**Hand-over after the visit: floor track for a welding robot**

The customer is a service company that builds its own welding cells for long frames and tanks. It needs a floor track, a seventh axis that carries one robot along the workpiece. It expects to take 40 a year. Its fitters install and maintain the tracks, so they want ordinary tools and replaceable wearing parts.

- Robot: 1,000 kg. Tipping moment 20 kN m working, 40 kN m in an emergency stop, in any direction.
- Robot foot: three bearing areas with six M20 screws. From the front screw on the centre line (x across, y back, in mm): (0, 0), (0, 38), (±206, 465), (±238, 482). The last pair takes 25 mm centring sleeves.
- A 300 kg welding source or wire drum, 550 x 600 mm, rides along.
- Bed 16 m long, in an 18 m bay. Stroke at least 12.5 m.
- At most 1,300 mm wide at the floor. Robot mounting face at most 500 mm up.
- 0.6 m/s, reached within 0.5 s when loaded. Repeatability ±0.1 mm.
- Supply: 380 V three-phase, with a 3 kW servo axis reserved in their cabinet.
- The robot's own lines (30, 22, 15 and 10 mm) must travel with it unbroken.
- Two shifts, about 50 km a year. The guides should last ten years.
- Spatter, grinding dust and fumes. Nobody should enter the fence to lubricate more than once a month.
- Hard stops must hold the loaded carriage at full speed with the drive still pushing.
- The concrete floor varies by up to 10 mm.
- At most 5 t without the robot. No transport piece over 6.5 m.

Price level is middle: it must beat a special machine, but accuracy sells it.

We have our usual machine-building shop (turning, welding, sheet work, machining, painting, assembly) and outside suppliers for castings, forgings, heat treatment, gears, plastics, linear guides and drives.

The designer's answer:

**1. What the robot does to the track**

The moment sets the structure, not the weight. I put the rails 676 mm apart and the two carriage rows beside the robot 680 mm apart. The worst direction is diagonal. In normal work the front corner block then carries about 27 kN, weight included. In an emergency stop it is pressed down with 49 kN or lifted with 41 kN.

The drive moves about 2,140 kg: robot 1,000, equipment 300, carriage about 590, and the rest cables and the rotor's inertia. At 0.6 m/s that is ½ x 2,140 x 0.6² = 385 J.

**2. A hollow welded bed in three sections**

Two 8 m halves would break the 6.5 m transport limit, so the sections are 5.68, 4.64 and 5.68 m. The side beams are 200 x 120 x 8 tube in S235. Filling them with concrete would damp vibration, but adds about 1.5 t to a track of over 4 t and breaks the 5 t limit.

Feet stand at most 1 m apart. A 27 kN block halfway between them bends a simply supported beam by 0.11 mm. At 2 m it would be eight times that.

The feet lie outside the beams, so the floor anchors can be drilled with the bed standing. The jack is 107 mm outside the beam's middle, and a 100 x 100 x 6 cross tube at each foot takes that moment: 49 kN x 0.107 m / 62.3 cm³ = 84 MPa.

M20 jack screws level the bed. Slots in the soles give 7 mm each way for lining up.

**3. Guides that are straight over 16 m**

Two size 35 profile rails carry six long blocks rated at 60.2 kN. Each rail lies against a 5 mm ground shoulder, pressed there by eccentric screws every 400 mm. The seats are welded on first, then milled and ground with the section, because welding would pull finished seats out of line.

A 720 mm rail bridges each splice. It comes out for transport, while the long rails stay aligned.

**4. Rack and pinion, with the motor upright**

A 63 mm ball screw over 14 m would whirl at about 35 rpm, so I use a ground helical rack, module 3. The 24-tooth pinion moves 240 mm a turn.

- Speed: 1,500 rpm / 10 x 240 mm = 0.6 m/s.
- Rated force: 19 N m x 10 x 0.95 / 0.0382 m = 4.7 kN, which gives 2.2 m/s².
- Peak: 45 N m gives 428 N m at the reducer, rated 450, and 11.2 kN at the rack.
- Shaft: with the separating force the teeth load it with 12 kN, 63 mm below its shoulder. Their 4 kN of thrust at 38 mm radius adds to the bending. Together that is 823 N m, or 131 MPa in 40 mm diameter, before the keyway. The reducer's supplier must confirm its output bearings for this load, and its shaft with keyway and torque added.

A motor lying under the carriage does not fit: it is 180 mm square and there are 144 mm between deck and plate. It stands upright on top.

The reducer plate slides in slots. Two push bolts set the mesh before it is clamped. The rack runs from 580 to 15,420 mm, because the pinion only travels from 1,125 to 15,035.

**5. A carriage plate sized by one pad**

The plate is 1,930 x 760 x 36 mm in S235. Three solid pads, 74 mm high, match the robot's foot and are faced together after welding.

An emergency stop lifts the front pad with 90 kN. Two M20 of class 8.8 clamp it with 230 kN. A diagonal stop lifts a side pad with about 100 kN, which the same screws hold. At the edge of the front pad, 45 kN x 255 mm over about 300 mm of plate width gives 177 MPa, against a yield of 225.

The equipment stands behind the robot on a pedestal with a 636 mm wide top and 675 mm of length ahead of its notch. A third row of blocks supports that end.

**6. Cables down the middle**

A chain beside the floor plates would make the track 1,335 mm wide, over the limit. It runs instead in a trough between the beams, anchored near mid-stroke. It is a closed type, 175 x 45 inside, with a 160 mm bend radius.

A galvanised duct brings the robot's lines to it, and four free lanes lead them on. Polyethylene bars beside the duct carry the chain's cheeks 5 mm above the duct's lid. At the far end the chain's loop stands in a notch in the carriage.

**7. Spatter, oil and the end of travel**

Bellows would use up stroke and burn, so fixed 3 mm strips roof the rails, and sheet guards cover the rack. A 2 litre electric pump feeds the six blocks and a felt gear that oils the rack.

A limit switch trips about 60 mm before the buffers. At peak force the carriage stops in 0.6² / (2 x 5.2) = 0.035 m.

If that fails, two polyurethane buffers take (385 + 11,200 x 0.029) / 2 = 355 J each, at 24 kN. They are rated at 430 J. The end plate bends above its upper screws: 24 kN x 105 mm / 9.0 cm³ = 281 MPa. That needs S355, with 345 MPa at this thickness, since S235 would yield.

**8. Making forty a year**

This volume pays for jigs but not for dies or patterns.

- Beams, cross tubes, pedestal legs: sawn tube. Beams and cross tubes are also tapped.
- Gussets: laser cut. Flanges, soles, floor plates, end plates: laser cut, then drilled or tapped. The flanges are also milled square on the welded section.
- Rail seats and rack bars: sawn flats, milled and ground on the stress-relieved section.
- Carriage plate: plasma cut, welded, stress relieved, flattened, milled.
- Decks, trough walls, skirts, strips, rack guards: laser cut, most of them folded, powder coated.
- Spacer and end washer of the pinion: turned C45.
- Glide bars: sawn and routed HDPE.
- Bought: rails, blocks, racks, pinion, reducer, motor with brake and encoder, chain, pump, distributors, switches, buffers, connector box.

**9. Assembly and service**

1. Lay out the floor plates, set the sections on their jacks, then dowel and bolt the splices. Level, anchor, tighten the hold-downs and fit the straps.
2. Slide in the end floors and tilt in the decks. Fit duct, trough walls, glide bars, switches and connector box.
3. Screw down the rails. Pitch each rack with a gauge rack, then ream and pin it, and fit the guards.
4. Slide on the blocks from the open end and lower the carriage onto them.
5. Lower the drive, push it into mesh, clamp it and fit the motor.
6. Fit oiler, distributors, pedestal posts, chain, cables and pedestal top.
7. Close the ends with plates and buffers. Then fit supports, skirts, strips and the pump.

The rack's contact marks can be checked through the oiler's opening. Each splice has a 650 mm hatch deck.

**10. Check against the brief**

- Bed and bay: met, 16 m between end plates, 16.09 m over the buffer studs.
- Stroke: met, 13.91 m between buffers, about 13.8 m between switches.
- Width: met, 1,130 mm. Robot face: met, 429 mm, or 439 where the floor is 10 mm low.
- Mass: met, 4.3 t by estimate and about 4.5 t with the parts added up. Transport: met, 5.73 m with an end plate and its buffer studs on.
- Speed: met, 0.6 m/s at the motor's rated speed. Time to reach it: met, 0.27 s at rated force.
- Supply: met, 380 V and 3 kW.
- Robot foot: met, with six M20 threads and two 25 mm sleeve seats at the brief's places. Equipment footprint: met, 550 x 600 mm on 636 x 675 mm, but it covers the 210 mm cable hole in the pedestal top. The robot's lines must then leave forwards, under the top.
- Working moment: not shown. The plate sees half the emergency stress, 89 MPa against 225, but it alternates at the pads' welds. Their fatigue must be worked out from the robot's load cycles, and the plate thickened if they fail.
- Emergency moment: not met yet, and to be tested. The 41 kN corner lift falls on two or three M8 rail screws, which must be class 12.9. The carriage plate also has little margin, and the floor anchors, which are fitted on site, must hold the same lift. The plate's 225 / 177 = 1.27 is too little for a stop that recurs, where 1.5 is usual, so before release it must be changed from S235 to S355: 345 / 177 = 1.95. The 100 kN at a side pad must still be worked out for the plate.
- Guide life: not shown yet. By rating it is (60.2 / 26.6)³ x 50 = 580 km with the full moment always acting, against 500. If it really did always act, a shock factor above 1.05 would use up that margin, and preload is left out. Both must go into a sum with the real load cycle.
- Repeatability: not met as drawn, and to be tested. The reducer's 3 arcmin are 0.03 mm at the rack and the mesh is drawn with 0.18 mm of play: 0.21 mm, against the 0.2 mm that ±0.1 allows. The push bolts must set it closer. The mesh adds whatever they leave, and the encoder on the motor does not see it.
- Robot lines: they fit, but the 30 mm line bends at 5.3 times its diameter. Its supplier must allow that, or the chain needs a larger radius.
- Hard stops: met by calculation. About 9 kN of each buffer's 24 kN pass through a block under the carriage's edge. Its two M8 screws hold 5 kN by friction and take the rest in shear.
- Floor: met, by jacking up from the highest spot. The connector box hangs only 8 mm above the floor, so the bed cannot go lower there.
- Monthly lubrication: to be tested, as it depends on the pump's setting.
- Spatter: not met yet, and to be tested. The strips leave the rails open towards the middle, so the blocks need metal scrapers against spatter and dust. The chain and glide bars are plastic. Spatter could set these alight, so before release both must be changed to a self-extinguishing grade (UL 94 V-0), whose sliding wear has to be tested.
- Ordinary tools: met for blocks, rails, glide bars and buffers, which unscrew. A new pinion must be warmed to go on, and a new rack needs a gauge rack and a reamer. Those two tools must therefore come with the track, and the spare pinion ready fitted to an exchange reducer, which makes that spare dearer.
- Price: not costed. Parts and hours must be priced before release.

The model doesn't have these changes yet: its carriage plate is still S235, its rail screws have no strength class, its mesh still has 0.18 mm of play, its chain and glide bars are not yet in a self-extinguishing grade, and it lacks the scrapers, the gauge rack, the reamer and the exchange reducer with its pinion.

design.py (build123d, millimetres) builds the pieces and their assembly, and ends with product, the parts list, where each made piece names the folder of its shop programs. Its other words: bodies: what moves as one, the first standing still; joins: how the copies of a body hold; joints: a tree, each at 0 in the pose drawn; stops: copies that meet at the end of a range; loops: pins that close a linkage; couples: gears, screws, belts and cables; followers: pushed along until they touch; cables: drawn only; order: each copy with the way it comes from, and how far; show: about six seconds of the product at work; stands: false if it is held, hung or bolted down; mounted: what a wall, door or bench holds; carries: the load of its use; yearly: how many are made in a year; spec: the ratings, loads, sizes and flows of such a product; drives: what moves each axis; tools: tool points with their payload; unit: two parts of one bought reducer or screw. Part 1 of 4:

FILE: design.py
"""Seventh-axis floor track for a 1000 kg robot: welded bed, two profile rails, helical rack and pinion."""

import math

from build123d import *


# The bed runs along y from the inside of the near end plate. X sizes count from its centre line, Z sizes from the floor.
LENGTH = 16000
MODULE = 2000  # covers, skirts and rack guards come in this length
SEAM = 2  # gap between sheet pieces
END_SECTION = 5680
SPLICES = [END_SECTION, LENGTH - END_SECTION]
SECTION_ENDS = [0, *SPLICES, LENGTH]
SHEET = 2

# Metric fasteners
PITCH = {5: 0.8, 6: 1, 8: 1.25, 10: 1.5, 12: 1.75, 16: 2, 20: 2.5}
CORE = {5: 4.2, 6: 5, 8: 6.8, 10: 8.5, 12: 10.2, 16: 14, 20: 17.5}
CLEAR = {5: 5.5, 6: 6.6, 8: 9, 10: 11, 12: 13.5, 16: 17.5}
CAP_HEAD = {5: 8.5, 6: 10, 8: 13, 10: 16, 12: 18, 16: 24}
FLATS = {10: 16, 12: 18, 16: 24, 20: 30}
HEX_HEAD = {10: 6.4, 16: 10}
NUT_H = {10: 8.4, 12: 10.8, 16: 14.8, 20: 18}
SOCKET = {5: 4, 6: 5, 8: 6, 10: 8, 12: 10, 16: 14}
SMALL_SOCKET = {6: 4, 10: 6, 12: 8, 20: 10}
WASHER = {6: (6.4, 12, 1.6), 8: (8.4, 16, 1.6), 12: (13, 24, 2.5), 16: (17, 30, 3)}
TAP_RUN_OUT = 2  # pitches of core hole under a blind thread
DRILL_POINT = 0.3  # of the diameter
SHEET_HOLE = 7  # for M6 across bends
CLINCH_HOLE, CLINCH_SHANK, CLINCH_D, CLINCH_H = 8.75, 0.9, 11.05, 4  # self-clinching nut M6
SAFETY_WASHER = (17, 24, 1.3)  # serrated, for M16
HEAVY_WASHER = (17, 40, 6)  # DIN 7349, for M16 over a slot

# Side beams and flanges
RAIL_X = 338  # middle of rail and beam
BEAM_W, BEAM_H, BEAM_WALL, BEAM_Z = 120, 200, 8, 45  # hollow section
BEAM_IN, BEAM_OUT, BEAM_TOP = RAIL_X - BEAM_W / 2, RAIL_X + BEAM_W / 2, BEAM_Z + BEAM_H
FLANGE_T = 22
END_HALF, END_T, END_Z, END_R = 460, 20, 40, 6
EAR_OUT, EAR_IN, EAR_TOP, SHOULDER_Z, NOTCH_Z = 400, 248, 400, 220, 150
END_SCREW_Z = [66, 220]
SPLICE_X, SPLICE_DOWEL_Z, SPLICE_DOWEL, PIN_L = 434, 130, 16, 40
SPLICE_BOLT_Z = [75, 180]
RIB_L, RIB_T, NOSE = 70, 12, 10  # the rib behind each flange; gussets end in a blunt nose

# Feet
FOOT_FIRST, FOOT_PITCH = 350, 1000
END_FEET = list(range(FOOT_FIRST, END_SECTION, FOOT_PITCH))
FEET = sorted([*END_FEET, *(LENGTH // 2 + k * FOOT_PITCH for k in range(-2, 3)), *(LENGTH - y for y in END_FEET)])
SOLE_W, SOLE_L, SOLE_T, SOLE_Z = 92, 250, 20, 55
SOLE_TOP = SOLE_Z + SOLE_T
GUSSET_H, GUSSET_HOLE, GUSSET_HOLE_AT = 90, 26, (32, 28)
GUSSET_Y = (SOLE_L - RIB_T) / 2
JACK_X, JACK_L, HOLD_Y, HOLD_L, HOLD_TIP = 445, 140, 65, 130, 2
HOLD_SLOT = (30, 18)  # the bed is lined up by 7 each way on anchored plates
FLOOR_X, FLOOR_W, FLOOR_L, FLOOR_T, FLOOR_R = 485, 160, 350, 20, 20
ANCHOR_D, ANCHOR_GRID = 22, (100, 290)  # M16 floor anchors; all four are drilled and tightened beside the standing bed

# Cross members, decks and the pads that join the sections
CROSS_W, CROSS_WALL, CROSS_TOP = 100, 6, 172  # square tube at each foot
TIE_W, TIE_H, TIE_WALL, TIE_TOP = 120, 40, 6, 100  # flat tube at each end of a section
TIE_Y = FLANGE_T + TIE_W / 2
JOINT_W, JOINT_L, JOINT_T, JOINT_Y = 184, 100, 15, 72
JOINT_HOLES = [(x, y) for x in (-68, 0, 68) for y in (-30, 30)]
STRAP_T = 12
LEDGE_L, LEDGE_W, LEDGE_T = 400, 40, 10
LEDGE_Y = FOOT_FIRST - (CROSS_W + LEDGE_W) / 2
DECK_T, DECK_HALF, DECK_START, DECK_LIP = 3, 262, 296, 60
DECK_Z = CROSS_TOP + DECK_T
DECK_ENDS = [DECK_START, *FEET[1:6:2], *FEET[6:11:2], *FEET[11::2], LENGTH - DECK_START]  # a short deck is the hatch over each splice
DECK_SCREW_X, DECK_SCREW_Y = 188, 25
WELL_HALF, WELL_START, WELL_NOTCH_W, WELL_NOTCH_Y = 270, 83, 216, 130  # the low floor at each end
WELL_SCREW_X, WELL_SCREW_Y = 169, [104, LEDGE_Y]

# Profile rails, size 35 (ISO 12090-1), and their seats
RAIL_Z, RAIL_L, RAIL_W, RAIL_H, RAIL_WAIST, RAIL_PITCH = 270, 4000, 34, 29, 25, 80
RAIL_SINK_D, RAIL_SINK, RAIL_CAP_T = 14, 12, 3
RAIL_LENGTHS = [1280, RAIL_L, 720, RAIL_L, 720, RAIL_L, 1120]  # a short rail bridges each splice, and no joint lies on a seat's end
RAIL_ENDS = [(LENGTH - sum(RAIL_LENGTHS)) / 2 + sum(RAIL_LENGTHS[:k]) for k in range(len(RAIL_LENGTHS) + 1)]  # the left row is laid from the far end, which staggers the joints
BLOCK_W, BLOCK_H, BLOCK_L, BLOCK_STEEL, BLOCK_GAP, BLOCK_GRID, BLOCK_THREAD, BLOCK_PORT = 70, 55, 138.2, 105.8, 7.5, (50, 72), 12, 61  # long blocks
SEAT_IN, SEAT_OUT, SEAT_H, SHOULDER = 298, 388, 30, 5
SEAT_THREAD = 15
SEAT_ENDS = [0, MODULE, 2 * MODULE, SPLICES[0], LENGTH // 2, SPLICES[1], LENGTH - 2 * MODULE, LENGTH - MODULE, LENGTH]  # seats in lengths that the gantry mill takes
LOCATOR_PITCH, LOCATOR_HEAD, LOCATOR_H, LOCATOR_L, LOCATOR_THROW = 400, 17.5, 5.5, 12, 0.8
LOCATOR_X = RAIL_X - (RAIL_W + LOCATOR_HEAD) / 2  # eccentric heads, turned until they press the rail against its shoulder

# Rack and pinion: module 3, 19 deg 31' 42" helix, 10 mm a tooth, 240 mm a turn
GEAR_MODULE, TOOTH_PITCH, PRESSURE, BACKLASH = 3, 10, 20, 0.18
HELIX = math.degrees(math.acos(math.pi * GEAR_MODULE / TOOTH_PITCH))
FLANK = math.tan(math.radians(PRESSURE)) / math.cos(math.radians(HELIX))
PINION_TEETH, FELT_TEETH = 24, 18
PINION_R, FELT_R = (teeth * TOOTH_PITCH / math.tau for teeth in (PINION_TEETH, FELT_TEETH))
RACK_BACK, RACK_Z, RACK_SIZE, RACK_L, RACK_START, RACK_CUT = -245, 280, 29, 1000, 500, 80
RACK_LINE = RACK_BACK + RACK_SIZE - GEAR_MODULE
RACK_HOLE_X, RACK_PITCH, RACK_SINK, RACK_DOWEL, RACK_DOWEL_Y = 9, 125, 9, 8, 375
RACK_MIDDLES = list(range(RACK_START + RACK_L // 2, LENGTH - RACK_START, RACK_L))
LOOSE_RACK_ENDS = [RACK_MIDDLES[5] - RACK_DOWEL_Y, RACK_MIDDLES[-6] + RACK_DOWEL_Y]  # a rack that bridges a splice is pinned to one section only
BAR_W, BAR_H, BAR_THREAD, KNOCK_OUT = 50, 70, 18, 5  # the bar that carries the rack
BAR_TOP, DOWEL_SUNK = RACK_Z + SHOULDER, PIN_L - RACK_SIZE
GUARD_X, GUARD_OUT, GUARD_IN, GUARD_LIP, GUARD_SPACER = -254, -267, -227, 20, 25

# Covers
STRIP_X, STRIP_W, STRIP_TOP, STRIP_LIP, STRIP_T = 356, 66, 396, 20, 3
STRIP_SCREW_X, STRIP_SCREW_Y, STRIP_SLOT = 17, 35, 20
SKIRT_Z, SKIRT_TOP, SKIRT_FLANGE, SKIRT_SCREW_Z, SKIRT_PLAY = 105, 374, 16, 220, 7
MODULE_SCREWS = [-850, 0, 850]
MODULE_MIDDLES = list(range(MODULE // 2, LENGTH, MODULE))
SKIRT_SCREWS = [y + step for y in MODULE_MIDDLES for step in MODULE_SCREWS]
SUPPORTS = list(range(MODULE // 2, LENGTH, MODULE // 2))  # a strip is screwed at its ends and rests on the one between
SUPPORT_T, SUPPORT_L, SUPPORT_SCREW_Z = 6, 100, 260
ANGLE_LEG, ANGLE_L, ANGLE_SCREW_Z = 50, 52, 374
BUFFER_X, BUFFER_Z, BUFFER_STUD = 302, 325, 45
# At full speed the laden carriage brings 385 J; with the motor pushing on at its peak, each buffer takes 350 J and 24 kN in 29 mm.
BUFFER_D, BUFFER_L, BUFFER_PLATE = 63, 80, 3

# Chain trough and cable duct
TROUGH_X, TROUGH_HALF, TROUGH_START, TROUGH_END = 20, 105, 970, 15680
WALL_FOOT, WALL_KNEE, WALL_H, WALL_FLARE, WALL_SCREW_X, WALL_SCREW_END, WALL_SCREW_MID = 34, 72, 95, 14, 23, 100, 300
WALL_SLOT, WALL_SLOT_END, WALL_SLOT_Z = 14, 30, [16, 44]
WALL_ENDS = [TROUGH_START, *DECK_ENDS[1:-1], TROUGH_END]
DUCT_W, DUCT_H, DUCT_T, DUCT_L, DUCT_START, DUCT_COUNT = 160, 50, 1.5, 1640, 105, 5
DUCT_MIDDLES = [DUCT_START + DUCT_L // 2 + k * DUCT_L for k in range(DUCT_COUNT)]
TRAY_HOLES = [-400, 600]
DUCT_SCREWS = [m + y for m in DUCT_MIDDLES for y in TRAY_HOLES]
TRAY_KNEE, TRAY_LEAN, TRAY_RAMP = 40, 3, 25  # the lid rides over the walls' ramps and snaps under their knees; lean and ramp in degrees
LID_LIP, LID_LEAN = 22, 5  # the lips end 0.6 inside the knees
HATCH_Y, HATCH_L, HATCH_W = 1175, 180, 140
GLIDE_W, GLIDE_L, GLIDE_COUNT, GLIDE_END, GLIDE_SCREW_Y, GLIDE_RAMP = 20, 1200, 5, 8425, 250, 3  # bars beside the duct carry the chain's cheeks 5 above its lid

# Cable chain, 175 x 45 inside, with 5 of play in the trough; its upper run sags and glides on the glide bars and on the lower run.
# At the far buffers its lower run still lies in the trough, and its loop stands in the carriage's notch.
LINK_PITCH, LINK_W, LINK_IN, LINK_H, LINK_LID, LINK_PIN, LINK_PLAY, LINK_NECK = 100, 205, 175, 55, 5, 16, 0.1, 15
LINK_BEND, LINK_BACK = 36, 6
CHAIN_Y, CHAIN_LOWER, CHAIN_GLIDING, CHAIN_HANGING = 8480, 8, 29, 16  # its fixed end; links in the trough, gliding, and in each slope
CHAIN_SLOPE, CHAIN_KNEE, TOW_KNEE = 16, 9, 4  # degrees, behind the loop and up to the carriage
LINK_HOLES = [(x, y) for x in (-75, 75) for y in (32, 68)]
DROP_Y, DROP_W, DROP_L, GROMMET_T, GROMMET_LIP = 8360, 160, 60, 3, 2  # the cables pass down through the deck here
BOX_Y, BOX_L, BOX_W, BOX_H, BOX_Z, BOX_LUG_Y, BOX_LUG_Z, BOX_LUG_T = 8560, 280, 75, 92, 8, 155, 82, 4
GLAND_Z, GLAND_L, GLAND_PITCH, GLAND_COUNT = 28, 25, 40, 6
BOND_Y, BOND_GLAND_X, BOND_GLAND_L = BOX_Y + 220, 12, 15  # the bed's earth screw

# Carriage; its Y sizes count from its front edge
CAR_Y, CAR_L, CAR_W, CAR_T, CAR_SEAT, CAR_R = 1115, 1930, 760, 36, 6, 12
CAR_TOP = RAIL_Z + BLOCK_H + CAR_T - CAR_SEAT
CAR_SINK_D, CAR_SINK, FLOAT = 15, 10, 1  # the right row of blocks floats until it is tightened
BLOCK_Y = [105, 785, 1825]
PORT_Y = [BLOCK_Y[0] + BLOCK_PORT, BLOCK_Y[1] - BLOCK_PORT, BLOCK_Y[2] - BLOCK_PORT]
PORT_THREAD, DRAIN = 8, 6.6  # a drain lies under each leg of the pedestal and each thread of the pads
CAR_OPENINGS = [((134, 52), 32), ((0, 1565), 200)]
WINDOW_AT, WINDOW_W, WINDOW_L = (-301, 1100), 58, 320  # for a look at the left rail and its seat
CAR_NOTCH_W, CAR_NOTCH_L = 230, 155  # the chain dips through the rear edge
PAD_W, PAD_L, PAD_H, PAD_R, PAD_CHAMFER = 166, 180, 74, 6, 2  # solid, with a fillet weld of 6 throat all round
PAD_AT = [(0, 115), (198, 520), (-198, 520)]
PAD_TOP = CAR_TOP + PAD_H
# Two M20 of class 8.8 clamp the robot's base to each pad with 230 kN; an emergency stop of 40 kN m lifts one with 90 kN.
FRONT_PAD_HOLES, SIDE_PAD_HOLES = [(0, -60), (0, -22)], [(40, 17), (8, 0)]
PAD_THREAD, PAD_SLEEVE, PAD_SLEEVE_SINK = 48, 25, 8  # a centring sleeve round the outer screw of each side pad locates the base
CAM_X, CAM_Y, CAM_T, CAM_H, CAM_FLAT, CAM_TAB, CAM_TAB_H, CAM_ANGLE = 198, 240, 20, 49, 80, 30, 12, 30
CAM_FOOT = CAM_FLAT / 2 + round((CAM_H - CAM_TAB_H) / math.tan(math.radians(CAM_ANGLE)))
CAM_SCREW_Y = CAM_FOOT + CAM_TAB / 2
STRIKER_X, STRIKER_W, STRIKER_H, STRIKER_EDGE, STRIKER_SCREW_Y = 292, 35, 25, 10, 8

# Pedestal
LEG_X, LEG_Y, LEG_W, LEG_WALL = 222, [1380, 1830], 100, 5
SHOE_W, SHOE_L, SHOE_T, SHOE_GRID, VENT = 130, 176, 12, (92, 144), 20
TABLE_TOP, TABLE_T, TABLE_W, TABLE_Y, TABLE_L = 585, 12, 636, 1255, 985
TABLE_HOLE_Y, TABLE_HOLE, TABLE_NOTCH_W, TABLE_NOTCH_L, TABLE_SCREW_X, TABLE_SINK = 1560, 210, 270, 310, 285, 27
TABLE_SPARE_X, TABLE_SPARE_Y = 270, [2010, 2150]
BEARER_L, BEARER_W, BEARER_T = 145, 120, 20  # a cap on each leg; the chain passes between them
LEG_H = TABLE_TOP - TABLE_T - BEARER_T - CAR_TOP - SHOE_T
# A folded bracket carries the chain's moving end; the last link swings 36 degrees down past its rounded corner.
SHELF_Y, SHELF_W, SHELF_L, SHELF_T, SHELF_R, SHELF_FOOT, SHELF_SCREW_AT = 1704, 260, 150, 8, 10, 66, (100, 48)
EARTH_X, EARTH_Y = -97, 1625

# Drive: reducer of frame 142 (spigot 130, 4 x M10 on 165, shaft 40), motor of frame 180 (spigot 114.3, 4 x M12 on 200, shaft 35)
DRIVE_X, DRIVE_Y, DRIVE_OPENING = RACK_LINE + PINION_R, 1045, 110
MOUNT_W, MOUNT_L, MOUNT_T, MOUNT_R, MOUNT_SLIDE, LEAD_IN = 170, 240, 24, 10, 6, 1
MOUNT_SEAT, MOUNT_SEAT_W, MOUNT_SEAT_L = 5, 190, 250  # milled parallel to the block seats
MOUNT_TOP = MOUNT_T - MOUNT_SEAT
MOUNT_SLOTS = [(x, y) for x in (-60, 0, 60) for y in (-103, 103)]
REDUCER_Z = CAR_TOP + MOUNT_TOP
OUT_SQUARE, OUT_FLANGE, OUT_SPIGOT, OUT_SPIGOT_L, OUT_CIRCLE = 142, 12, 130, 15, 165
OUT_SHAFT, OUT_END, OUT_SHOULDER, OUT_THREAD = 40, 97, 18, 36
OUT_BEARING, OUT_BEARING_Z, OUT_SEAL_T, SEAL_NIP = (55, 90, 23), [-5, 22], 8, 0.3  # taper roller 32011 and lip seal
IN_BEARING, IN_BEARING_Z = (50, 80, 16), 100  # ball 6010
SUN_D, PLANET_D, PLANET_Z, PLANET_H, PLANET_PIN = 12, 48, 59, 25, 16  # pitch circles
RING_D = SUN_D + 2 * PLANET_D
RATIO = 1 + RING_D / SUN_D
NECK_D, BODY_D, BODY_Z, BELL_D, BELL_Z = 120, 146, 45, 150, 120
ADAPTER_Z, ADAPTER_H, CLAMP_X, CLAMP_Z, CLAMP_SEAT, PLUG_D = 142, 48, 28, 164, 8, 16
ADAPTER_CORNER, ADAPTER_ACCESS = 10, 12  # a driver reaches the flange screws through the adapter
MOTOR_Z = ADAPTER_Z + ADAPTER_H
MOTOR_SQUARE, MOTOR_FLANGE, MOTOR_SPIGOT, MOTOR_CIRCLE, MOTOR_SHAFT, MOTOR_SHAFT_L, MOTOR_THREAD = 180, 18, 114.3, 200, 35, 79, 28
MOTOR_L, MOTOR_CAP, MOTOR_BORE = 195, 30, 150  # the motor on the adapter
MOTOR_BEARING, MOTOR_BEARING_Z = (40, 68, 15), [2, 135]  # ball 6008
WINDING_Z, WINDING_H, ROTOR_D, BRAKE_Z, BRAKE_H, ENCODER_H = 25, 100, 90, 155, 35, 20
SOCKETS, SOCKET_Y, SOCKET_NOSE, CABLE_PLUG_L = [(-18, 70), (18, 160)], 114, 12, 55  # M23 power and encoder
PINION_L, PINION_FACE, PINION_HUB, PINION_NIP = 74, 34, 58, 1
PINION_Z = -OUT_END - PINION_NIP
PINION_KEY, MOTOR_KEY, KEY_SUNK, KEY_PROUD = (12, 8, 70), (10, 8, 50), 5, 3.3  # DIN 6885 A
PINION_KEY_Z, MOTOR_KEY_Z = -60, -47
SHRINK = 0.02  # the pinion goes on warm and grips the shaft, so the key sees no reversals
SPACER_D, SPACER_BORE, SPACER_L = 54, 40.2, -OUT_SHOULDER - PINION_Z - PINION_L
RETAINER_D, RETAINER_T = 54, 8
ADJUSTER_X, ADJUSTER_W, ADJUSTER_L, ADJUSTER_H, ADJUSTER_SCREW_Y, PUSH_Y = -67, 30, 150, 25, 25, 55  # backlash is read on a dial gauge at the carriage, with the brake on
HOOD_X, HOOD_Y, HOOD_W, HOOD_L, HOOD_H, HOOD_FLANGE = -173, 1135, 100, 300, 80, 28  # guard round pinion and felt gear
HOOD_NOTCH, HOOD_NOTCH_Z, HOOD_GRID = (12, 40), 292, (50, 332)  # it passes the rack by 8 at most
PUSH_L, PUSH_TIP = 60, DRIVE_X + MOUNT_W / 2
FIT = 0.02  # off a shaft's or spigot's diameter
RUN = 0.06  # off the diameter of what turns

# Lubrication
OILER_X, OILER_Y, OILER_OPENING, OILER_AXLE, OILER_STUD = RACK_LINE + FELT_R, 1230, 84, 12, 20
OILER_L, OILER_W, OILER_T, OILER_SCREW_X, OILER_SLIDE = 140, 90, 5, 55, 4  # it covers the opening, through which the contact marks on the rack are checked
STAND_X, STAND_Y, STAND_L, STAND_H, STAND_T, STAND_FOOT, STAND_SCREW_X, STAND_SCREW_Y = 286, 1055, 210, 355, 6, 66, 243, 80
PUMP_Z, PUMP_W, PUMP_L, PUMP_LID, PUMP_BACK, PUMP_SCREW_Y, PUMP_SCREW_Z = 582, 178, 150, 10, 3, 85, [35, 105]
TANK_X, TANK_W, TANK_L, TANK_H = 94, 156, 140, 165
HEAD_X, HEAD_W, HEAD_L, HEAD_H, BUTTON_AT = 71, 98, 130, 120, (59, 82)
OUTLET_AT, OUTLET_L, FILLER_AT, GAUGE_AT = (9, -66), 20, (148, -40), (-35, 100)
MANIFOLD_X, MANIFOLD_Y, MANIFOLD_L, MANIFOLD_W, MANIFOLD_H, MANIFOLD_SCREW_X, METER_X, METER_TIP = 155, 845, 80, 20, 22, 31, 14, 30
HOSE_H, HOSE_D, ELBOW_REACH, UNION_L = 12, 4, 18, 14
OILER_HOSE_X, SADDLE_Y, SADDLE_W, SADDLE_T = -10, [450, 1130, 1500], 12, 2  # hose clips

# Limit switches
SWITCH_X, SWITCH_Y, SWITCH_W, SWITCH_L, SWITCH_H, SWITCH_HEAD, SWITCH_GLAND = 229, 345, 42, 102, 38, 30, 12
SWITCH_HOLES = [(x, y) for x in (-15, 15) for y in (-30, -90)]  # EN 50041, 30 x 60
PERCH_T, PERCH_HOLES, PERCH_END = 8, [(0, 68), (0, 94)], 106  # the plate under a switch
SWITCH_TAIL = SWITCH_HEAD / 2 + SWITCH_L
PIVOT_Z, PIVOT_D = DECK_Z + PERCH_T + SWITCH_H / 2, 8
LEVER_L, ROLLER_D = 73, 18

# Cables
MOTOR_CABLE, EARTH_WIRE, ENCODER_CABLE, PUMP_CABLE, SWITCH_CABLE = 14, 5, 9, 7, 6
LANES = {"earth": TROUGH_X - 73, "motor": TROUGH_X - 59, "encoder": TROUGH_X + 57, "pump": TROUGH_X + 71}  # x of each cable in the chain
ROBOT_LANES = [(-32, 30), (-1, 22), (23, 15), (41, 10)]  # place and diameter of the robot's lines, straight from the duct to the pedestal's hole
RELIEF_Y, RELIEF_L, RELIEF_SCREW_X, RELIEF_SINK, RELIEF_NIP = [CHAIN_Y - 40, 1590], 25, 90, 8, 0.5  # strain relief clamps
CABLE_ENTRY = 15  # from a gland to the terminals
LEAD_X, LEAD_Z, CLIP_WALL = BEAM_IN - 8, CROSS_TOP + 4, 2  # the switch leads lie between deck and right beam
CLIP_Y = [(a + b) / 2 for a, b in zip(FEET, FEET[1:]) if b - a == FOOT_PITCH]
LUG_T, LUG_L, LUG_AXIS, FAN_WASHER = 1, 26, 3.6, (6.4, 11, 0.7)

TRAVEL = [BUFFER_L - CAR_Y, LENGTH - BUFFER_L - CAR_Y - CAR_L]
UP, DOWN = (Align.CENTER, Align.CENTER, Align.MIN), (Align.CENTER, Align.CENTER, Align.MAX)
SIDES = (1, -1)


# ---------------------------------------------------------------- patterns

def spans(ends):
    return list(zip(ends, ends[1:]))


def grid(across, along, at=(0, 0)):
    return [(at[0] + i * across / 2, at[1] + j * along / 2) for i in SIDES for j in SIDES]


def square_on(circle):
    return grid(circle / math.sqrt(2), circle / math.sqrt(2))


def row(length, pitch):
    count = round(length / pitch)
    return [(k - (count - 1) / 2) * pitch for k in range(count)]


def within(stations, start, end):
    """The stations of a span, counted from its middle."""
    return [y - (start + end) / 2 for y in stations if start < y < end]


def either_way(stations):
    """Drilled from both ends, so that one piece serves both sides of the bed."""
    return sorted({s * y for y in stations for s in SIDES})


def rack_dowels(middles):
    return [y for m in middles for y in (m - RACK_DOWEL_Y, m + RACK_DOWEL_Y) if y not in LOOSE_RACK_ENDS]


def wall_screws(length):
    end = length / 2 - WALL_SCREW_END
    return [-end, end] if length < 1.5 * FOOT_PITCH else [-end, -WALL_SCREW_MID, WALL_SCREW_MID, end]


def chain_headings(rolled=0):
    """Each link's angle when the loop has rolled on by so many links."""
    loop = range(LINK_BEND, 180 + LINK_BEND, LINK_BEND)
    upper = 2 * CHAIN_HANGING + CHAIN_GLIDING - rolled
    hanging = min(CHAIN_HANGING, upper // 2)
    slopes = [CHAIN_SLOPE * k / hanging for k in range(1, hanging + 1)]
    falls = [CHAIN_KNEE, *slopes[::-1], *[0] * (upper - 2 * hanging), *(-a for a in (*slopes, CHAIN_SLOPE, TOW_KNEE, 0))]
    return [0] * (CHAIN_LOWER + rolled) + [*loop, *(180 + a for a in falls)]


def chain_pins():
    pins = [Vector(TROUGH_X, CHAIN_Y, DECK_Z + LINK_H / 2)]
    for angle in chain_headings():
        pins.append(pins[-1] + Vector(0, LINK_PITCH, 0).rotate(Axis.X, angle))
    return pins


HEADINGS, PINS = chain_headings(), chain_pins()
SHELF_TOP = PINS[-1].Z - LINK_H / 2
LUG_Z = SHELF_TOP + FAN_WASHER[2]
ANCHOR_SCREWS = [(TROUGH_X + x, CHAIN_Y + y) for x, y in LINK_HOLES]
TOW_SCREWS = [(TROUGH_X + x, round(PINS[-2].Y - CAR_Y - y, 1)) for x, y in LINK_HOLES]
DECK_SCREWS = [p for y in FEET for p in grid(2 * DECK_SCREW_X, 2 * DECK_SCREW_Y, (0, y))]
WALL_SCREWS = [(TROUGH_X + s * (TROUGH_HALF + WALL_SCREW_X), (a + b) / 2 + y) for a, b in spans(WALL_ENDS) for y in wall_screws(b - a) for s in SIDES]
PERCH_SCREWS = [(SWITCH_X + x, y0 + way * (SWITCH_Y + y)) for y0, way in ((0, 1), (LENGTH, -1)) for x, y in PERCH_HOLES]
CLAMP_SCREWS = [[(TROUGH_X + s * RELIEF_SCREW_X, y) for s in SIDES] for y in RELIEF_Y]  # on deck and shelf
GLIDES = [(TROUGH_X + s * (TROUGH_HALF - GLIDE_W / 2), GLIDE_END - GLIDE_L / 2 - k * GLIDE_L) for k in range(GLIDE_COUNT) for s in SIDES]
GLIDE_SCREWS = [(x, y + s * GLIDE_SCREW_Y) for x, y in GLIDES for s in SIDES]
DECK_NUTS = WALL_SCREWS + GLIDE_SCREWS + PERCH_SCREWS + ANCHOR_SCREWS + CLAMP_SCREWS[0] + [(TROUGH_X, y) for y in DUCT_SCREWS]
SUPPORT_SCREWS = [y + s * STRIP_SCREW_Y for y in SUPPORTS for s in SIDES]
BLOCK_SCREWS = [p for s in SIDES for y in BLOCK_Y for p in grid(*BLOCK_GRID, (s * RAIL_X, y))]
OIL_PORTS = [(s * RAIL_X, y) for s in SIDES for y in PORT_Y]
LEGS = [(s * LEG_X, y) for y in LEG_Y for s in SIDES]
SHOE_SCREWS = [p for at in LEGS for p in grid(*SHOE_GRID, at)]
PAD_HOLES = [FRONT_PAD_HOLES, SIDE_PAD_HOLES, [(-x, y) for x, y in SIDE_PAD_HOLES]]
CAR_DRAINS = LEGS + [(at[0] + x, at[1] + y) for at, holes in zip(PAD_AT, PAD_HOLES) for x, y in holes]
CAMS = [(CAM_X, CAM_Y), (CAM_X, CAR_L - CAM_Y)]
CAM_SCREWS = [(x, y + s * CAM_SCREW_Y) for x, y in CAMS for s in SIDES]
MOUNT_SCREWS = [(DRIVE_X + x, DRIVE_Y + y) for x, y in MOUNT_SLOTS]
ADJUSTER_SCREWS = [(ADJUSTER_X, DRIVE_Y + s * ADJUSTER_SCREW_Y) for s in SIDES]
OILER_SCREWS = [(OILER_X + s * OILER_SCREW_X, OILER_Y) for s in SIDES]
STAND_SCREWS = [(STAND_SCREW_X, STAND_Y + s * STAND_SCREW_Y) for s in SIDES]
MANIFOLD_SCREWS = [(i * MANIFOLD_X + j * MANIFOLD_SCREW_X, MANIFOLD_Y) for i in SIDES for j in SIDES]
TABLE_SCREWS = [(s * TABLE_SCREW_X, y) for y in LEG_Y for s in SIDES]
TABLE_SPARES = [(s * TABLE_SPARE_X, y) for y in TABLE_SPARE_Y for s in SIDES]
SHELF_THREADS = TOW_SCREWS + CLAMP_SCREWS[1] + [(EARTH_X, EARTH_Y)]
SHELF_SCREWS = [(TROUGH_X + s * SHELF_SCREW_AT[0], SHELF_Y + SHELF_SCREW_AT[1]) for s in SIDES]
STRIKER_Y = [STRIKER_W / 2, CAR_L - STRIKER_W / 2]
STRIKER_SCREWS = [p for y in STRIKER_Y for p in grid(2 * STRIKER_X, 2 * STRIKER_SCREW_Y, (0, y))]
HOOD_SCREWS = grid(*HOOD_GRID, (HOOD_X, HOOD_Y))
SADDLE_SCREWS = [(s * (RAIL_X + SADDLE_W), y) for y in SADDLE_Y for s in SIDES] + [(OILER_HOSE_X + SADDLE_W, DRIVE_Y)]
UNDER_THREADS = [(8, 16, CAM_SCREWS + STRIKER_SCREWS), (6, 12, HOOD_SCREWS)]
CAR_THREADS = [(12, 22 + MOUNT_SEAT, MOUNT_SCREWS), (10, 21, SHOE_SCREWS + ADJUSTER_SCREWS + STAND_SCREWS + SHELF_SCREWS), (8, 16, OILER_SCREWS), (6, 12, MANIFOLD_SCREWS + SADDLE_SCREWS)]  # size, depth, places
STRAP_HOLES = [(x, s * JOINT_Y + y) for s in SIDES for x, y in JOINT_HOLES]


# ---------------------------------------------------------------- features

def facing(x, y, z, way):
    """A place whose z axis points the given way."""
    return Location(Plane(origin=(x, y, z), z_dir=way))


def on_top(places, z):
    return [Location((x, y, z)) for x, y in places]


def drill(mouths, d, depth):
    if mouths:
        with Locations(*mouths):
            Cylinder(d / 2, depth, align=DOWN, mode=Mode.SUBTRACT)


def tap_blind(mouths, d, depth):
    drill(mouths, d, depth)
    drill(mouths, CORE[d], depth + TAP_RUN_OUT * PITCH[d])


def folded(path, t, radius):
    """The section of a sheet that lies to the left of the path, with that inside radius at each corner."""
    points = [Vector(p) for p in path]
    normals = [(b - a).normalized().rotate(Axis.Z, 90) for a, b in spans(points)]
    around = list(zip(normals[:1] + normals, normals + normals[-1:]))
    others = [p + (m + n) * (t / (1 + m.dot(n))) for p, (m, n) in zip(points, around)]
    with BuildSketch() as section:
        Polygon(*points, *others[::-1], align=None)
        for point, other, (m, n) in list(zip(points, others, around))[1:-1]:
            inner, outer = (other, point) if m.cross(n).Z > 0 else (point, other)
            fillet(section.vertices().sort_by_distance(inner)[0], radius)
            fillet(section.vertices().sort_by_distance(outer)[0], radius + t)
    return section.sketch


def fold(profile, length):
    """A folded sheet along y, centred on its length."""
    section = Plane.XZ * folded(*profile)
    with BuildPart() as sheet:
        extrude(section, amount=length / 2, both=True)
    return sheet.part


def box_tube(plane, w, h, wall, length):
    """Cold-formed hollow section (EN 10219), centred on the plane."""
    with BuildPart() as tube:
        with BuildSketch(plane):
            RectangleRounded(w, h, 2 * wall)
            RectangleRounded(w - 2 * wall, h - 2 * wall, wall, mode=Mode.SUBTRACT)
        extrude(amount=length / 2, both=True)
    return tube.part


def ring(bore, outside, height):
    with BuildPart() as piece:
        with BuildSketch():
            Circle(outside / 2)
            Circle(bore / 2, mode=Mode.SUBTRACT)
        extrude(amount=height)
    return piece.part


def helical_gear(teeth, width, backlash):
    """Left-hand involute teeth; at z = 0 one of them points along x."""
    r = teeth * TOOTH_PITCH / math.tau
    base, tip, root = r / math.hypot(1, FLANK), r + GEAR_MODULE, r - 1.25 * GEAR_MODULE
    radii = [base + (tip - base) * (k / 5) ** 1.5 for k in range(6)]

    def point(radius, tooth, side):
        roll = math.sqrt(max((radius / base) ** 2 - 1, 0))
        half = (TOOTH_PITCH / 2 - backlash) / (2 * r) + FLANK - math.atan(FLANK) - roll + math.atan(roll)
        angle = tooth * math.tau / teeth + side * half
        return radius * math.cos(angle), radius * math.sin(angle)

    with BuildSketch() as outline:
        with BuildLine():
            for k in range(teeth):
                for side in SIDES:
                    Line(point(root, k, side), point(base, k, side))
                    Spline(*[point(radius, k, side) for radius in radii])
                RadiusArc(point(tip, k, -1), point(tip, k, 1), -tip)
                RadiusArc(point(root, k, 1), point(root, k + 1, -1), -root)
        make_face()
    return Solid.extrude_linear_with_rotation(outline.face(), (0, 0, 0), (0, 0, width), -twist(width, r))


def twist(height, r):
    return math.degrees(height * math.tan(math.radians(HELIX)) / r)


def meshed(y, z, r):
    """The angle at which a gear with its underside at z puts a tooth into the rack's gap."""
    return 180 + twist(RACK_Z + RACK_SIZE / 2 - z, r) + math.degrees((CAR_Y + y) % TOOTH_PITCH / r)


# Folded sections: path, thickness, inside radius
STRIP = ([(STRIP_W / 2, -STRIP_LIP), (STRIP_W / 2, 0), (-STRIP_W / 2, 0), (-STRIP_W / 2, -STRIP_LIP)], STRIP_T, STRIP_T)
SKIRT = ([(SHEET, 0), (SHEET, SKIRT_TOP - SKIRT_Z), (SHEET - SKIRT_FLANGE, SKIRT_TOP - SKIRT_Z)], SHEET, SHEET)
SUPPORT_H = STRIP_TOP - STRIP_T - SUPPORT_SCREW_Z
SUPPORT = ([(SUPPORT_T, -12), (SUPPORT_T, SUPPORT_H), (STRIP_X - ANGLE_L / 2 - SEAT_OUT, SUPPORT_H)], SUPPORT_T, SUPPORT_T)
GUARD = ([(GUARD_IN - GUARD_X, SHEET), (GUARD_OUT - GUARD_X, SHEET), (GUARD_OUT - GUARD_X, SHEET - GUARD_LIP)], SHEET, SHEET)
WALL = ([(WALL_FLARE, WALL_H), (0, WALL_KNEE), (0, 0), (WALL_FOOT, 0)], SHEET, SHEET)
TRAY_WALL = [(DUCT_W / 2 - abs(z - TRAY_KNEE) * math.tan(math.radians(angle)), z) for z, angle in ((0, TRAY_LEAN), (TRAY_KNEE, 0), (DUCT_H - DUCT_T, TRAY_RAMP))]
TRAY = ([(s * x, z) for s in (-1, 1) for x, z in TRAY_WALL[::s]], DUCT_T, 2 * DUCT_T)
LID_HALF = DUCT_W / 2 + DUCT_T - (TRAY_KNEE + LID_LIP - DUCT_H) * math.tan(math.radians(TRAY_LEAN))
LID = ([(s * x, z) for s in SIDES for x, z in [(LID_HALF, DUCT_H - LID_LIP), (LID_HALF + LID_LIP * math.tan(math.radians(LID_LEAN)), DUCT_H)][::s]], DUCT_T, 2 * DUCT_T)
END_DECK = ([(0, DECK_T - DECK_LIP), (0, DECK_T), (DECK_START + SEAM / 2 - DECK_ENDS[1], DECK_T)], DECK_T, DECK_T)
HOOD = ([(s * x, z) for s in (-1, 1) for x, z in [(HOOD_L / 2, -HOOD_H), (HOOD_L / 2, -SHEET), (HOOD_L / 2 + HOOD_FLANGE, -SHEET)][::s]], SHEET, SHEET)
STAND = ([(-STAND_FOOT, 0), (0, 0), (0, STAND_H)], STAND_T, 8)
SHELF_H = round(SHELF_TOP - CAR_TOP, 2)
SHELF = ([(-SHELF_L, SHELF_H - SHELF_T), (0, SHELF_H - SHELF_T), (0, 0), (SHELF_FOOT, 0)], SHELF_T, SHELF_R)


# ---------------------------------------------------------------- welded bed

def beam_holes(start, end):
    skirt = [(y, SKIRT_SCREW_Z) for y in either_way(within(SKIRT_SCREWS, start, end))]
    box = [(y, BOX_LUG_Z) for y in either_way(within([BOX_Y - BOX_LUG_Y, BOX_Y + BOX_LUG_Y, BOND_Y], start, end))]
    clips = [(y, LEAD_Z + SADDLE_W) for y in either_way(within(CLIP_Y, start, end))]
    return [facing(s * BEAM_W / 2, y, z - BEAM_Z - BEAM_H / 2, (s, 0, 0)) for s, places in zip(SIDES, (skirt + box, clips)) for y, z in places]


def beam(start, end):
    with BuildPart() as tube:
        add(box_tube(Plane.XZ, BEAM_W, BEAM_H, BEAM_WALL, end - start - 2 * FLANGE_T))
        drill(beam_holes(start, end), 6, BEAM_WALL)
    return tube.part


def make_end_beam():
    return beam(0, END_SECTION)


def make_middle_beam():
    return beam(*SPLICES)


def make_cross_tube():
    with BuildPart() as tube:
        add(box_tube(Plane.YZ, CROSS_W, CROSS_W, CROSS_WALL, 2 * BEAM_IN))
        drill(on_top(grid(2 * DECK_SCREW_X, 2 * DECK_SCREW_Y), CROSS_W / 2), 6, CROSS_WALL)
    return tube.part


def make_tie_tube():
    with BuildPart() as tube:
        add(box_tube(Plane.YZ, TIE_W, TIE_H, TIE_WALL, 2 * BEAM_IN))
        drill(on_top([(s * WELL_SCREW_X, WELL_SCREW_Y[0] - TIE_Y) for s in SIDES], TIE_H / 2), 6, TIE_WALL)
    return tube.part


def make_floor_ledge():
    with BuildPart() as ledge:
        Box(LEDGE_L, LEDGE_W, LEDGE_T, align=DOWN)
        drill(on_top([(s * WELL_SCREW_X, 0) for s in SIDES], 0), 6, LEDGE_T)
    return ledge.part


FLANGE_TAPPED = [(0, z - END_Z) for z in END_SCREW_Z]
FLANGE_BOLTS = [(SPLICE_X - RAIL_X, z - END_Z) for z in SPLICE_BOLT_Z]
FLANGE_DOWELS = [(SPLICE_X - RAIL_X, SPLICE_DOWEL_Z - END_Z)]


def make_beam_flange():
    out, shoulder, top = END_HALF - RAIL_X, SHOULDER_Z - END_Z, BEAM_TOP - END_Z
    with BuildPart() as flange:
        with BuildSketch() as outline:
            Polygon((-BEAM_W / 2, 0), (out, 0), (out, shoulder), (BEAM_W / 2, shoulder), (BEAM_W / 2, top), (-BEAM_W / 2, top), align=None)
            fillet(outline.vertices().group_by(Axis.X)[-1], END_R)
        extrude(amount=FLANGE_T / 2, both=True)
        drill(on_top(FLANGE_TAPPED, FLANGE_T / 2), 16, FLANGE_T)
        drill(on_top(FLANGE_BOLTS, FLANGE_T / 2), CLEAR[16], FLANGE_T)
        drill(on_top(FLANGE_DOWELS, FLANGE_T / 2), SPLICE_DOWEL, FLANGE_T)
    return flange.part


def make_flange_rib():
    reach = END_HALF - END_R - BEAM_OUT
    with BuildPart() as rib:
        with BuildSketch():
            Polygon((0, 0), (reach, 0), (reach, NOSE), (NOSE, RIB_L), (0, RIB_L), align=None)
        extrude(amount=RIB_T / 2, both=True)
    return rib.part


def make_foot_sole():
    with BuildPart() as sole:
        with BuildSketch():
            with Locations((BEAM_OUT + SOLE_W / 2 - JACK_X, 0)):
                Rectangle(SOLE_W, SOLE_L)
            with GridLocations(1, 2 * HOLD_Y, 1, 2):
                SlotOverall(*HOLD_SLOT, mode=Mode.SUBTRACT)
        extrude(amount=SOLE_T)
        drill(on_top([(0, 0)], SOLE_T), 20, SOLE_T)
    return sole.part


def make_foot_gusset():
    with BuildPart() as gusset:
        with BuildSketch():
            Polygon((0, 0), (SOLE_W, 0), (SOLE_W, NOSE), (NOSE, GUSSET_H), (0, GUSSET_H), align=None)
            with Locations(GUSSET_HOLE_AT):
                Circle(GUSSET_HOLE / 2, mode=Mode.SUBTRACT)  # takes a lifting shackle
        extrude(amount=RIB_T / 2, both=True)
    return gusset.part


def make_floor_plate():
    with BuildPart() as plate:
        with BuildSketch():
            RectangleRounded(FLOOR_W, FLOOR_L, FLOOR_R)
        extrude(amount=FLOOR_T)
        drill(on_top(grid(*ANCHOR_GRID), FLOOR_T), ANCHOR_D, FLOOR_T)
        drill(on_top([(JACK_X - FLOOR_X, s * HOLD_Y) for s in SIDES], FLOOR_T), 16, FLOOR_T)
    return plate.part


def make_joint_pad():
    with BuildPart() as pad:
        with BuildSketch():
            RectangleRounded(JOINT_W, JOINT_L, END_R)
        extrude(amount=JOINT_T)
        drill(on_top(JOINT_HOLES, JOINT_T), 12, JOINT_T)
    return pad.part


def make_splice_strap():
    with BuildPart() as strap:
        with BuildSketch():
            RectangleRounded(JOINT_W, 2 * JOINT_Y + JOINT_L, END_R)
        extrude(amount=STRAP_T)
        drill(on_top(STRAP_HOLES, STRAP_T), CLEAR[12], STRAP_T)
    return strap.part


def seat_holes(start, end):
    """Places of the rail screws and locating screws, and mouths for the cover supports."""
    rail = [(0, y) for y in row(end - start, RAIL_PITCH)]
    locators = [(LOCATOR_X - RAIL_X, y) for y in row(end - start, LOCATOR_PITCH)]
    side = [facing(SEAT_OUT - RAIL_X, y, SUPPORT_SCREW_Z - RAIL_Z, (1, 0, 0)) for y in either_way(within(SUPPORT_SCREWS, start, end))]
    return rail, locators, side


def seat(start, end):
    rail, locators, side = seat_holes(start, end)
    inner, outer, under = SEAT_IN - RAIL_X, SEAT_OUT - RAIL_X, SHOULDER - SEAT_H
    with BuildPart() as bar:
        with BuildSketch(Plane.XZ):
            Polygon((inner, under), (outer, under), (outer, SHOULDER), (RAIL_W / 2, SHOULDER), (RAIL_W / 2, 0), (inner, 0), align=None)
        extrude(amount=(end - start) / 2, both=True)
        tap_blind(on_top(rail, 0), 8, SEAT_THREAD)
        tap_blind(on_top(locators, 0), 10, SEAT_THREAD)
        tap_blind(side, 6, SEAT_THREAD)
    return bar.part


SEAT_SPANS = spans(SEAT_ENDS)


def make_rail_seat():
    return seat(*SEAT_SPANS[0])


def make_short_rail_seat():
    return seat(*SEAT_SPANS[2])


def make_long_rail_seat():
    return seat(*SEAT_SPANS[3])


def rack_bar_holes(start, end):
    """Places of the rack screws, the dowels and the guard's screws."""
    middles = range(0, LENGTH + 1, RACK_L)
    screws = [(RACK_HOLE_X, y) for y in within([m + y for m in middles for y in row(RACK_L, RACK_PITCH)], start, end)]
    dowels = [(RACK_HOLE_X, y) for y in within(rack_dowels(middles), start, end)]
    guard = [(GUARD_X - RACK_BACK, y) for y in within(SKIRT_SCREWS, start, end)]
    return screws, dowels, guard


def rack_bar(start, end):
    screws, dowels, guard = rack_bar_holes(start, end)
    back, under = -BEAM_IN - RACK_BACK, SHOULDER - BAR_H
    with BuildPart() as bar:
        with BuildSketch(Plane.XZ):
            Polygon((back, under), (back + BAR_W, under), (back + BAR_W, 0), (0, 0), (0, SHOULDER), (back, SHOULDER), align=None)
        extrude(amount=(end - start) / 2, both=True)
        tap_blind(on_top(screws, 0), 8, BAR_THREAD)
        drill(on_top(dowels, 0), RACK_DOWEL, DOWEL_SUNK)
        with Locations(*on_top(dowels, -DOWEL_SUNK)):  # the pin stands on this cone, and the guard keeps it in
            Cone(0, RACK_DOWEL / 2, DRILL_POINT * RACK_DOWEL, align=DOWN, mode=Mode.SUBTRACT)
        drill(on_top(dowels, 0), KNOCK_OUT, BAR_H)
        tap_blind(on_top(guard, SHOULDER), 6, BAR_THREAD)
    return bar.part


def make_rack_bar():
    return rack_bar(*SEAT_SPANS[0])


def make_near_short_rack_bar():
    return rack_bar(*SEAT_SPANS[2])


def make_near_long_rack_bar():
    return rack_bar(*SEAT_SPANS[3])


def make_far_long_rack_bar():
    return rack_bar(*SEAT_SPANS[4])


def make_far_short_rack_bar():
    return rack_bar(*SEAT_SPANS[5])


# ---------------------------------------------------------------- ends, covers and decks

def end_holes(places):
    return on_top([(s * x, z - END_Z) for x, z in places for s in SIDES], END_T)


END_BOLT_HOLES = end_holes([(RAIL_X, z) for z in END_SCREW_Z] + [(SPLICE_X, SPLICE_DOWEL_Z)])
END_BUFFER_HOLES = end_holes([(BUFFER_X, BUFFER_Z)])
END_ANGLE_HOLES = end_holes([(STRIP_X + s * STRIP_SCREW_X, ANGLE_SCREW_Z) for s in SIDES])


def make_end_plate():
    half = [(END_HALF, END_Z), (END_HALF, SHOULDER_Z), (EAR_OUT, SHOULDER_Z), (EAR_OUT, EAR_TOP), (EAR_IN, EAR_TOP), (EAR_IN, NOTCH_Z)]
    with BuildPart() as plate:
        with BuildSketch() as outline:
            Polygon(*[(s * x, z - END_Z) for s in SIDES for x, z in half[::s]], align=None)
            fillet(outline.vertices(), END_R)
        extrude(amount=END_T)
        drill(END_BOLT_HOLES, CLEAR[16], END_T)
        drill(END_BUFFER_HOLES, CLEAR[12], END_T)
        drill(END_ANGLE_HOLES, 6, END_T)
    return plate.part


def make_cover_strip():
    with BuildPart() as strip:
        add(fold(STRIP, MODULE - SEAM))
        with Locations(*[(STRIP_W / 2, k * MODULE / 2, 0) for k in (-1, 0, 1)]):
            Box(5 * STRIP_T, SUPPORT_L + 2 * SEAM, 3 * STRIP_LIP, mode=Mode.SUBTRACT)  # the supports come in under the outer lip
        with BuildSketch():
            with GridLocations(2 * STRIP_SCREW_X, MODULE - 2 * STRIP_SCREW_Y, 2, 2):
                SlotOverall(STRIP_SLOT, SHEET_HOLE, rotation=90)
        extrude(amount=-STRIP_T, mode=Mode.SUBTRACT)
    return strip.part


def skirt(middle):
    """The skirt of one module of the right side, slotted for its gussets and flanges."""
    near = (middle - MODULE / 2 - SOLE_L, middle + MODULE / 2 + SOLE_L)
    gussets = within([y + s * GUSSET_Y for y in FEET for s in SIDES], *near)
    slots = [(y, RIB_T, SOLE_TOP + GUSSET_H) for y in gussets] + [(y, 2 * (FLANGE_T + RIB_L), SHOULDER_Z) for y in within(SECTION_ENDS, *near)]
    with BuildPart() as sheet:
        add(fold(SKIRT, MODULE - SEAM))
        with BuildSketch(Plane.YZ):
            for y, width, top in slots:
                with Locations((y, 0)):
                    RectangleRounded(width + 2 * SKIRT_PLAY, 2 * (top + SKIRT_PLAY - SKIRT_Z), END_R)
        extrude(amount=SHEET, mode=Mode.SUBTRACT)
        with Locations(*[(0, y, SKIRT_TOP - SKIRT_Z) for y in within(SUPPORTS, *near)]):
            Box(3 * SKIRT_FLANGE, SUPPORT_L + 2 * SEAM, 5 * SHEET, mode=Mode.SUBTRACT)
        drill([facing(SHEET, y, SKIRT_SCREW_Z - SKIRT_Z, (1, 0, 0)) for y in MODULE_SCREWS], SHEET_HOLE, SHEET)
    return sheet.part


def make_end_skirt_a():
    return skirt(MODULE_MIDDLES[0])


def make_plain_skirt_a():
    return skirt(MODULE_MIDDLES[1])


def make_splice_skirt_a():
    return skirt(MODULE_MIDDLES[2])


def make_middle_skirt():
    return skirt(MODULE_MIDDLES[3])


def make_splice_skirt_b():
    return mirror(make_splice_skirt_a(), about=Plane.XZ)


def make_plain_skirt_b():
    return mirror(make_plain_skirt_a(), about=Plane.XZ)


def make_end_skirt_b():
    return mirror(make_end_skirt_a(), about=Plane.XZ)


def make_cover_support():
    with BuildPart() as support:
        add(fold(SUPPORT, SUPPORT_L))
        drill(on_top(grid(2 * STRIP_SCREW_X, 2 * STRIP_SCREW_Y, (STRIP_X - SEAT_OUT, 0)), SUPPORT_H), 6, SUPPORT_T)
        drill([facing(SUPPORT_T, s * STRIP_SCREW_Y, 0, (1, 0, 0)) for s in SIDES], SHEET_HOLE, SUPPORT_T)
    return support.part


def make_cover_angle():
    with BuildPart() as angle:
        with BuildSketch(Plane.YZ):
            Rectangle(ANGLE_LEG, SUPPORT_T, align=Align.MIN)
            Rectangle(SUPPORT_T, ANGLE_LEG, align=Align.MIN)
        extrude(amount=ANGLE_L / 2, both=True)
        drill(on_top([(s * STRIP_SCREW_X, STRIP_SCREW_Y) for s in SIDES], SUPPORT_T), 6, SUPPORT_T)
        drill([facing(s * STRIP_SCREW_X, SUPPORT_T, STRIP_TOP - STRIP_T - ANGLE_SCREW_Z, (0, 1, 0)) for s in SIDES], CLEAR[6], SUPPORT_T)
    return angle.part


def make_rack_guard():
    with BuildPart() as guard:
        add(fold(GUARD, MODULE - SEAM))
        drill(on_top([(0, y) for y in MODULE_SCREWS], SHEET), SHEET_HOLE, SHEET)
    return guard.part

def make_end_floor():
    with BuildPart() as floor:
        with BuildSketch() as outline:
            Rectangle(2 * WELL_HALF, DECK_START - SEAM - WELL_START, align=(Align.CENTER, Align.MIN))
            Rectangle(WELL_NOTCH_W, 2 * (WELL_NOTCH_Y - WELL_START), mode=Mode.SUBTRACT)
            fillet(outline.vertices(), END_R)
        extrude(amount=DECK_T)
        drill(on_top([(s * WELL_SCREW_X, y - WELL_START) for y in WELL_SCREW_Y for s in SIDES], DECK_T), SHEET_HOLE, DECK_T)
    return floor.part


def deck_holes(start, end):
    """The clearance holes and the clinch nuts' holes of the deck between two stations."""
    return [([(x, y) for x, y in places if start < y < end], d) for places, d in ((DECK_SCREWS, SHEET_HOLE), (DECK_NUTS, CLINCH_HOLE))]


def deck(start, end):
    with BuildPart() as sheet:
        with BuildSketch():
            RectangleRounded(2 * DECK_HALF, end - start - SEAM, DECK_T)
            for y in within([DROP_Y], start, end):
                with Locations((TROUGH_X, y)):
                    SlotOverall(DROP_W, DROP_L, mode=Mode.SUBTRACT)
        extrude(amount=DECK_T)
        for places, d in deck_holes(start, end):
            drill(on_top([(x, y - (start + end) / 2) for x, y in places], DECK_T), d, DECK_T)
    return sheet.part


def end_deck(start, end, place):
    """A deck whose outer end is folded down; it runs along its own x."""
    with BuildPart() as sheet:
        add(fold(END_DECK, 2 * DECK_HALF))
        for places, d in deck_holes(start, end):
            drill([place.inverse() * mouth for mouth in on_top(places, DECK_Z)], d, DECK_T)
    return sheet.part


DECK_SPANS = spans(DECK_ENDS)
NEAR_DECK, FAR_DECK = Location((0, DECK_START, CROSS_TOP), -90), Location((0, LENGTH - DECK_START, CROSS_TOP), 90)


def make_near_deck():
    return end_deck(*DECK_SPANS[0], NEAR_DECK)


def make_second_deck():
    return deck(*DECK_SPANS[1])


def make_third_deck():
    return deck(*DECK_SPANS[2])


def make_splice_deck():
    return deck(*DECK_SPANS[3])


def make_fourth_deck():
    return deck(*DECK_SPANS[4])


def make_anchor_deck():
    return deck(*DECK_SPANS[5])


def make_far_splice_deck():
    return deck(*DECK_SPANS[6])


def make_deck():
    return deck(*DECK_SPANS[7])


def make_far_deck():
    return end_deck(*DECK_SPANS[-1], FAR_DECK)


def wall(start, end):
    with BuildPart() as sheet:
        add(fold(WALL, end - start - SEAM))
        drill(on_top([(WALL_SCREW_X, y) for y in wall_screws(end - start)], SHEET), SHEET_HOLE, SHEET)
        with BuildSketch(Plane.YZ):
            with Locations(*[(s * ((end - start) / 2 - WALL_SLOT_END), z) for s in SIDES for z in WALL_SLOT_Z]):
                SlotOverall(WALL_SLOT, SHEET_HOLE)
        extrude(amount=SHEET, mode=Mode.SUBTRACT)
    return sheet.part


WALL_SPANS = spans(WALL_ENDS)


def make_near_trough_wall():
    return wall(*WALL_SPANS[0])


def make_trough_wall():
    return wall(*WALL_SPANS[1])


def make_splice_trough_wall():
    return wall(*WALL_SPANS[3])


def make_far_trough_wall():
    return wall(*WALL_SPANS[-1])


def make_glide_bar():
    with BuildPart() as bar:
        Box(GLIDE_W, GLIDE_L - 2 * SEAM, LINK_H, align=UP)
        chamfer(bar.faces().sort_by(Axis.Z)[-1].edges().filter_by(Axis.X), GLIDE_RAMP)
        with Locations(*[(0, s * GLIDE_SCREW_Y, LINK_H) for s in SIDES]):
            CounterBoreHole(SHEET_HOLE / 2, (CAP_HEAD[6] + 1) / 2, RELIEF_SINK)
    return bar.part


def make_duct_tray():
    with BuildPart() as tray:
        add(fold(TRAY, DUCT_L - SEAM))
        drill(on_top([(0, y) for y in TRAY_HOLES], DUCT_T), SHEET_HOLE, DUCT_T)
    return tray.part


def make_duct_lid():
    return fold(LID, DUCT_L - SEAM)


def make_hatch_lid():
    with BuildPart() as lid:
        add(make_duct_lid())
        with BuildSketch(Plane.XY.offset(DUCT_H)):
            with Locations((0, HATCH_Y - DUCT_MIDDLES[0])):
                SlotOverall(HATCH_L, HATCH_W, rotation=90)  # hand hole for drawing the robot's cables in
        extrude(amount=-DUCT_T, mode=Mode.SUBTRACT)
    return lid.part


def make_switch_plate():
    with BuildPart() as plate:
        with BuildSketch():
            with Locations((0, (PERCH_END - SWITCH_TAIL) / 2)):
                RectangleRounded(SWITCH_W, PERCH_END + SWITCH_TAIL, END_R)
        extrude(amount=PERCH_T)
        drill(on_top(SWITCH_HOLES, PERCH_T), 5, PERCH_T)
        drill(on_top(PERCH_HOLES, PERCH_T), CLEAR[6], PERCH_T)
    return plate.part


# ---------------------------------------------------------------- carriage

SEAT_EDGES = [RAIL_X - BLOCK_W / 2 - FLOAT, -(RAIL_X - BLOCK_W / 2)]  # the left blocks lie against their shoulder
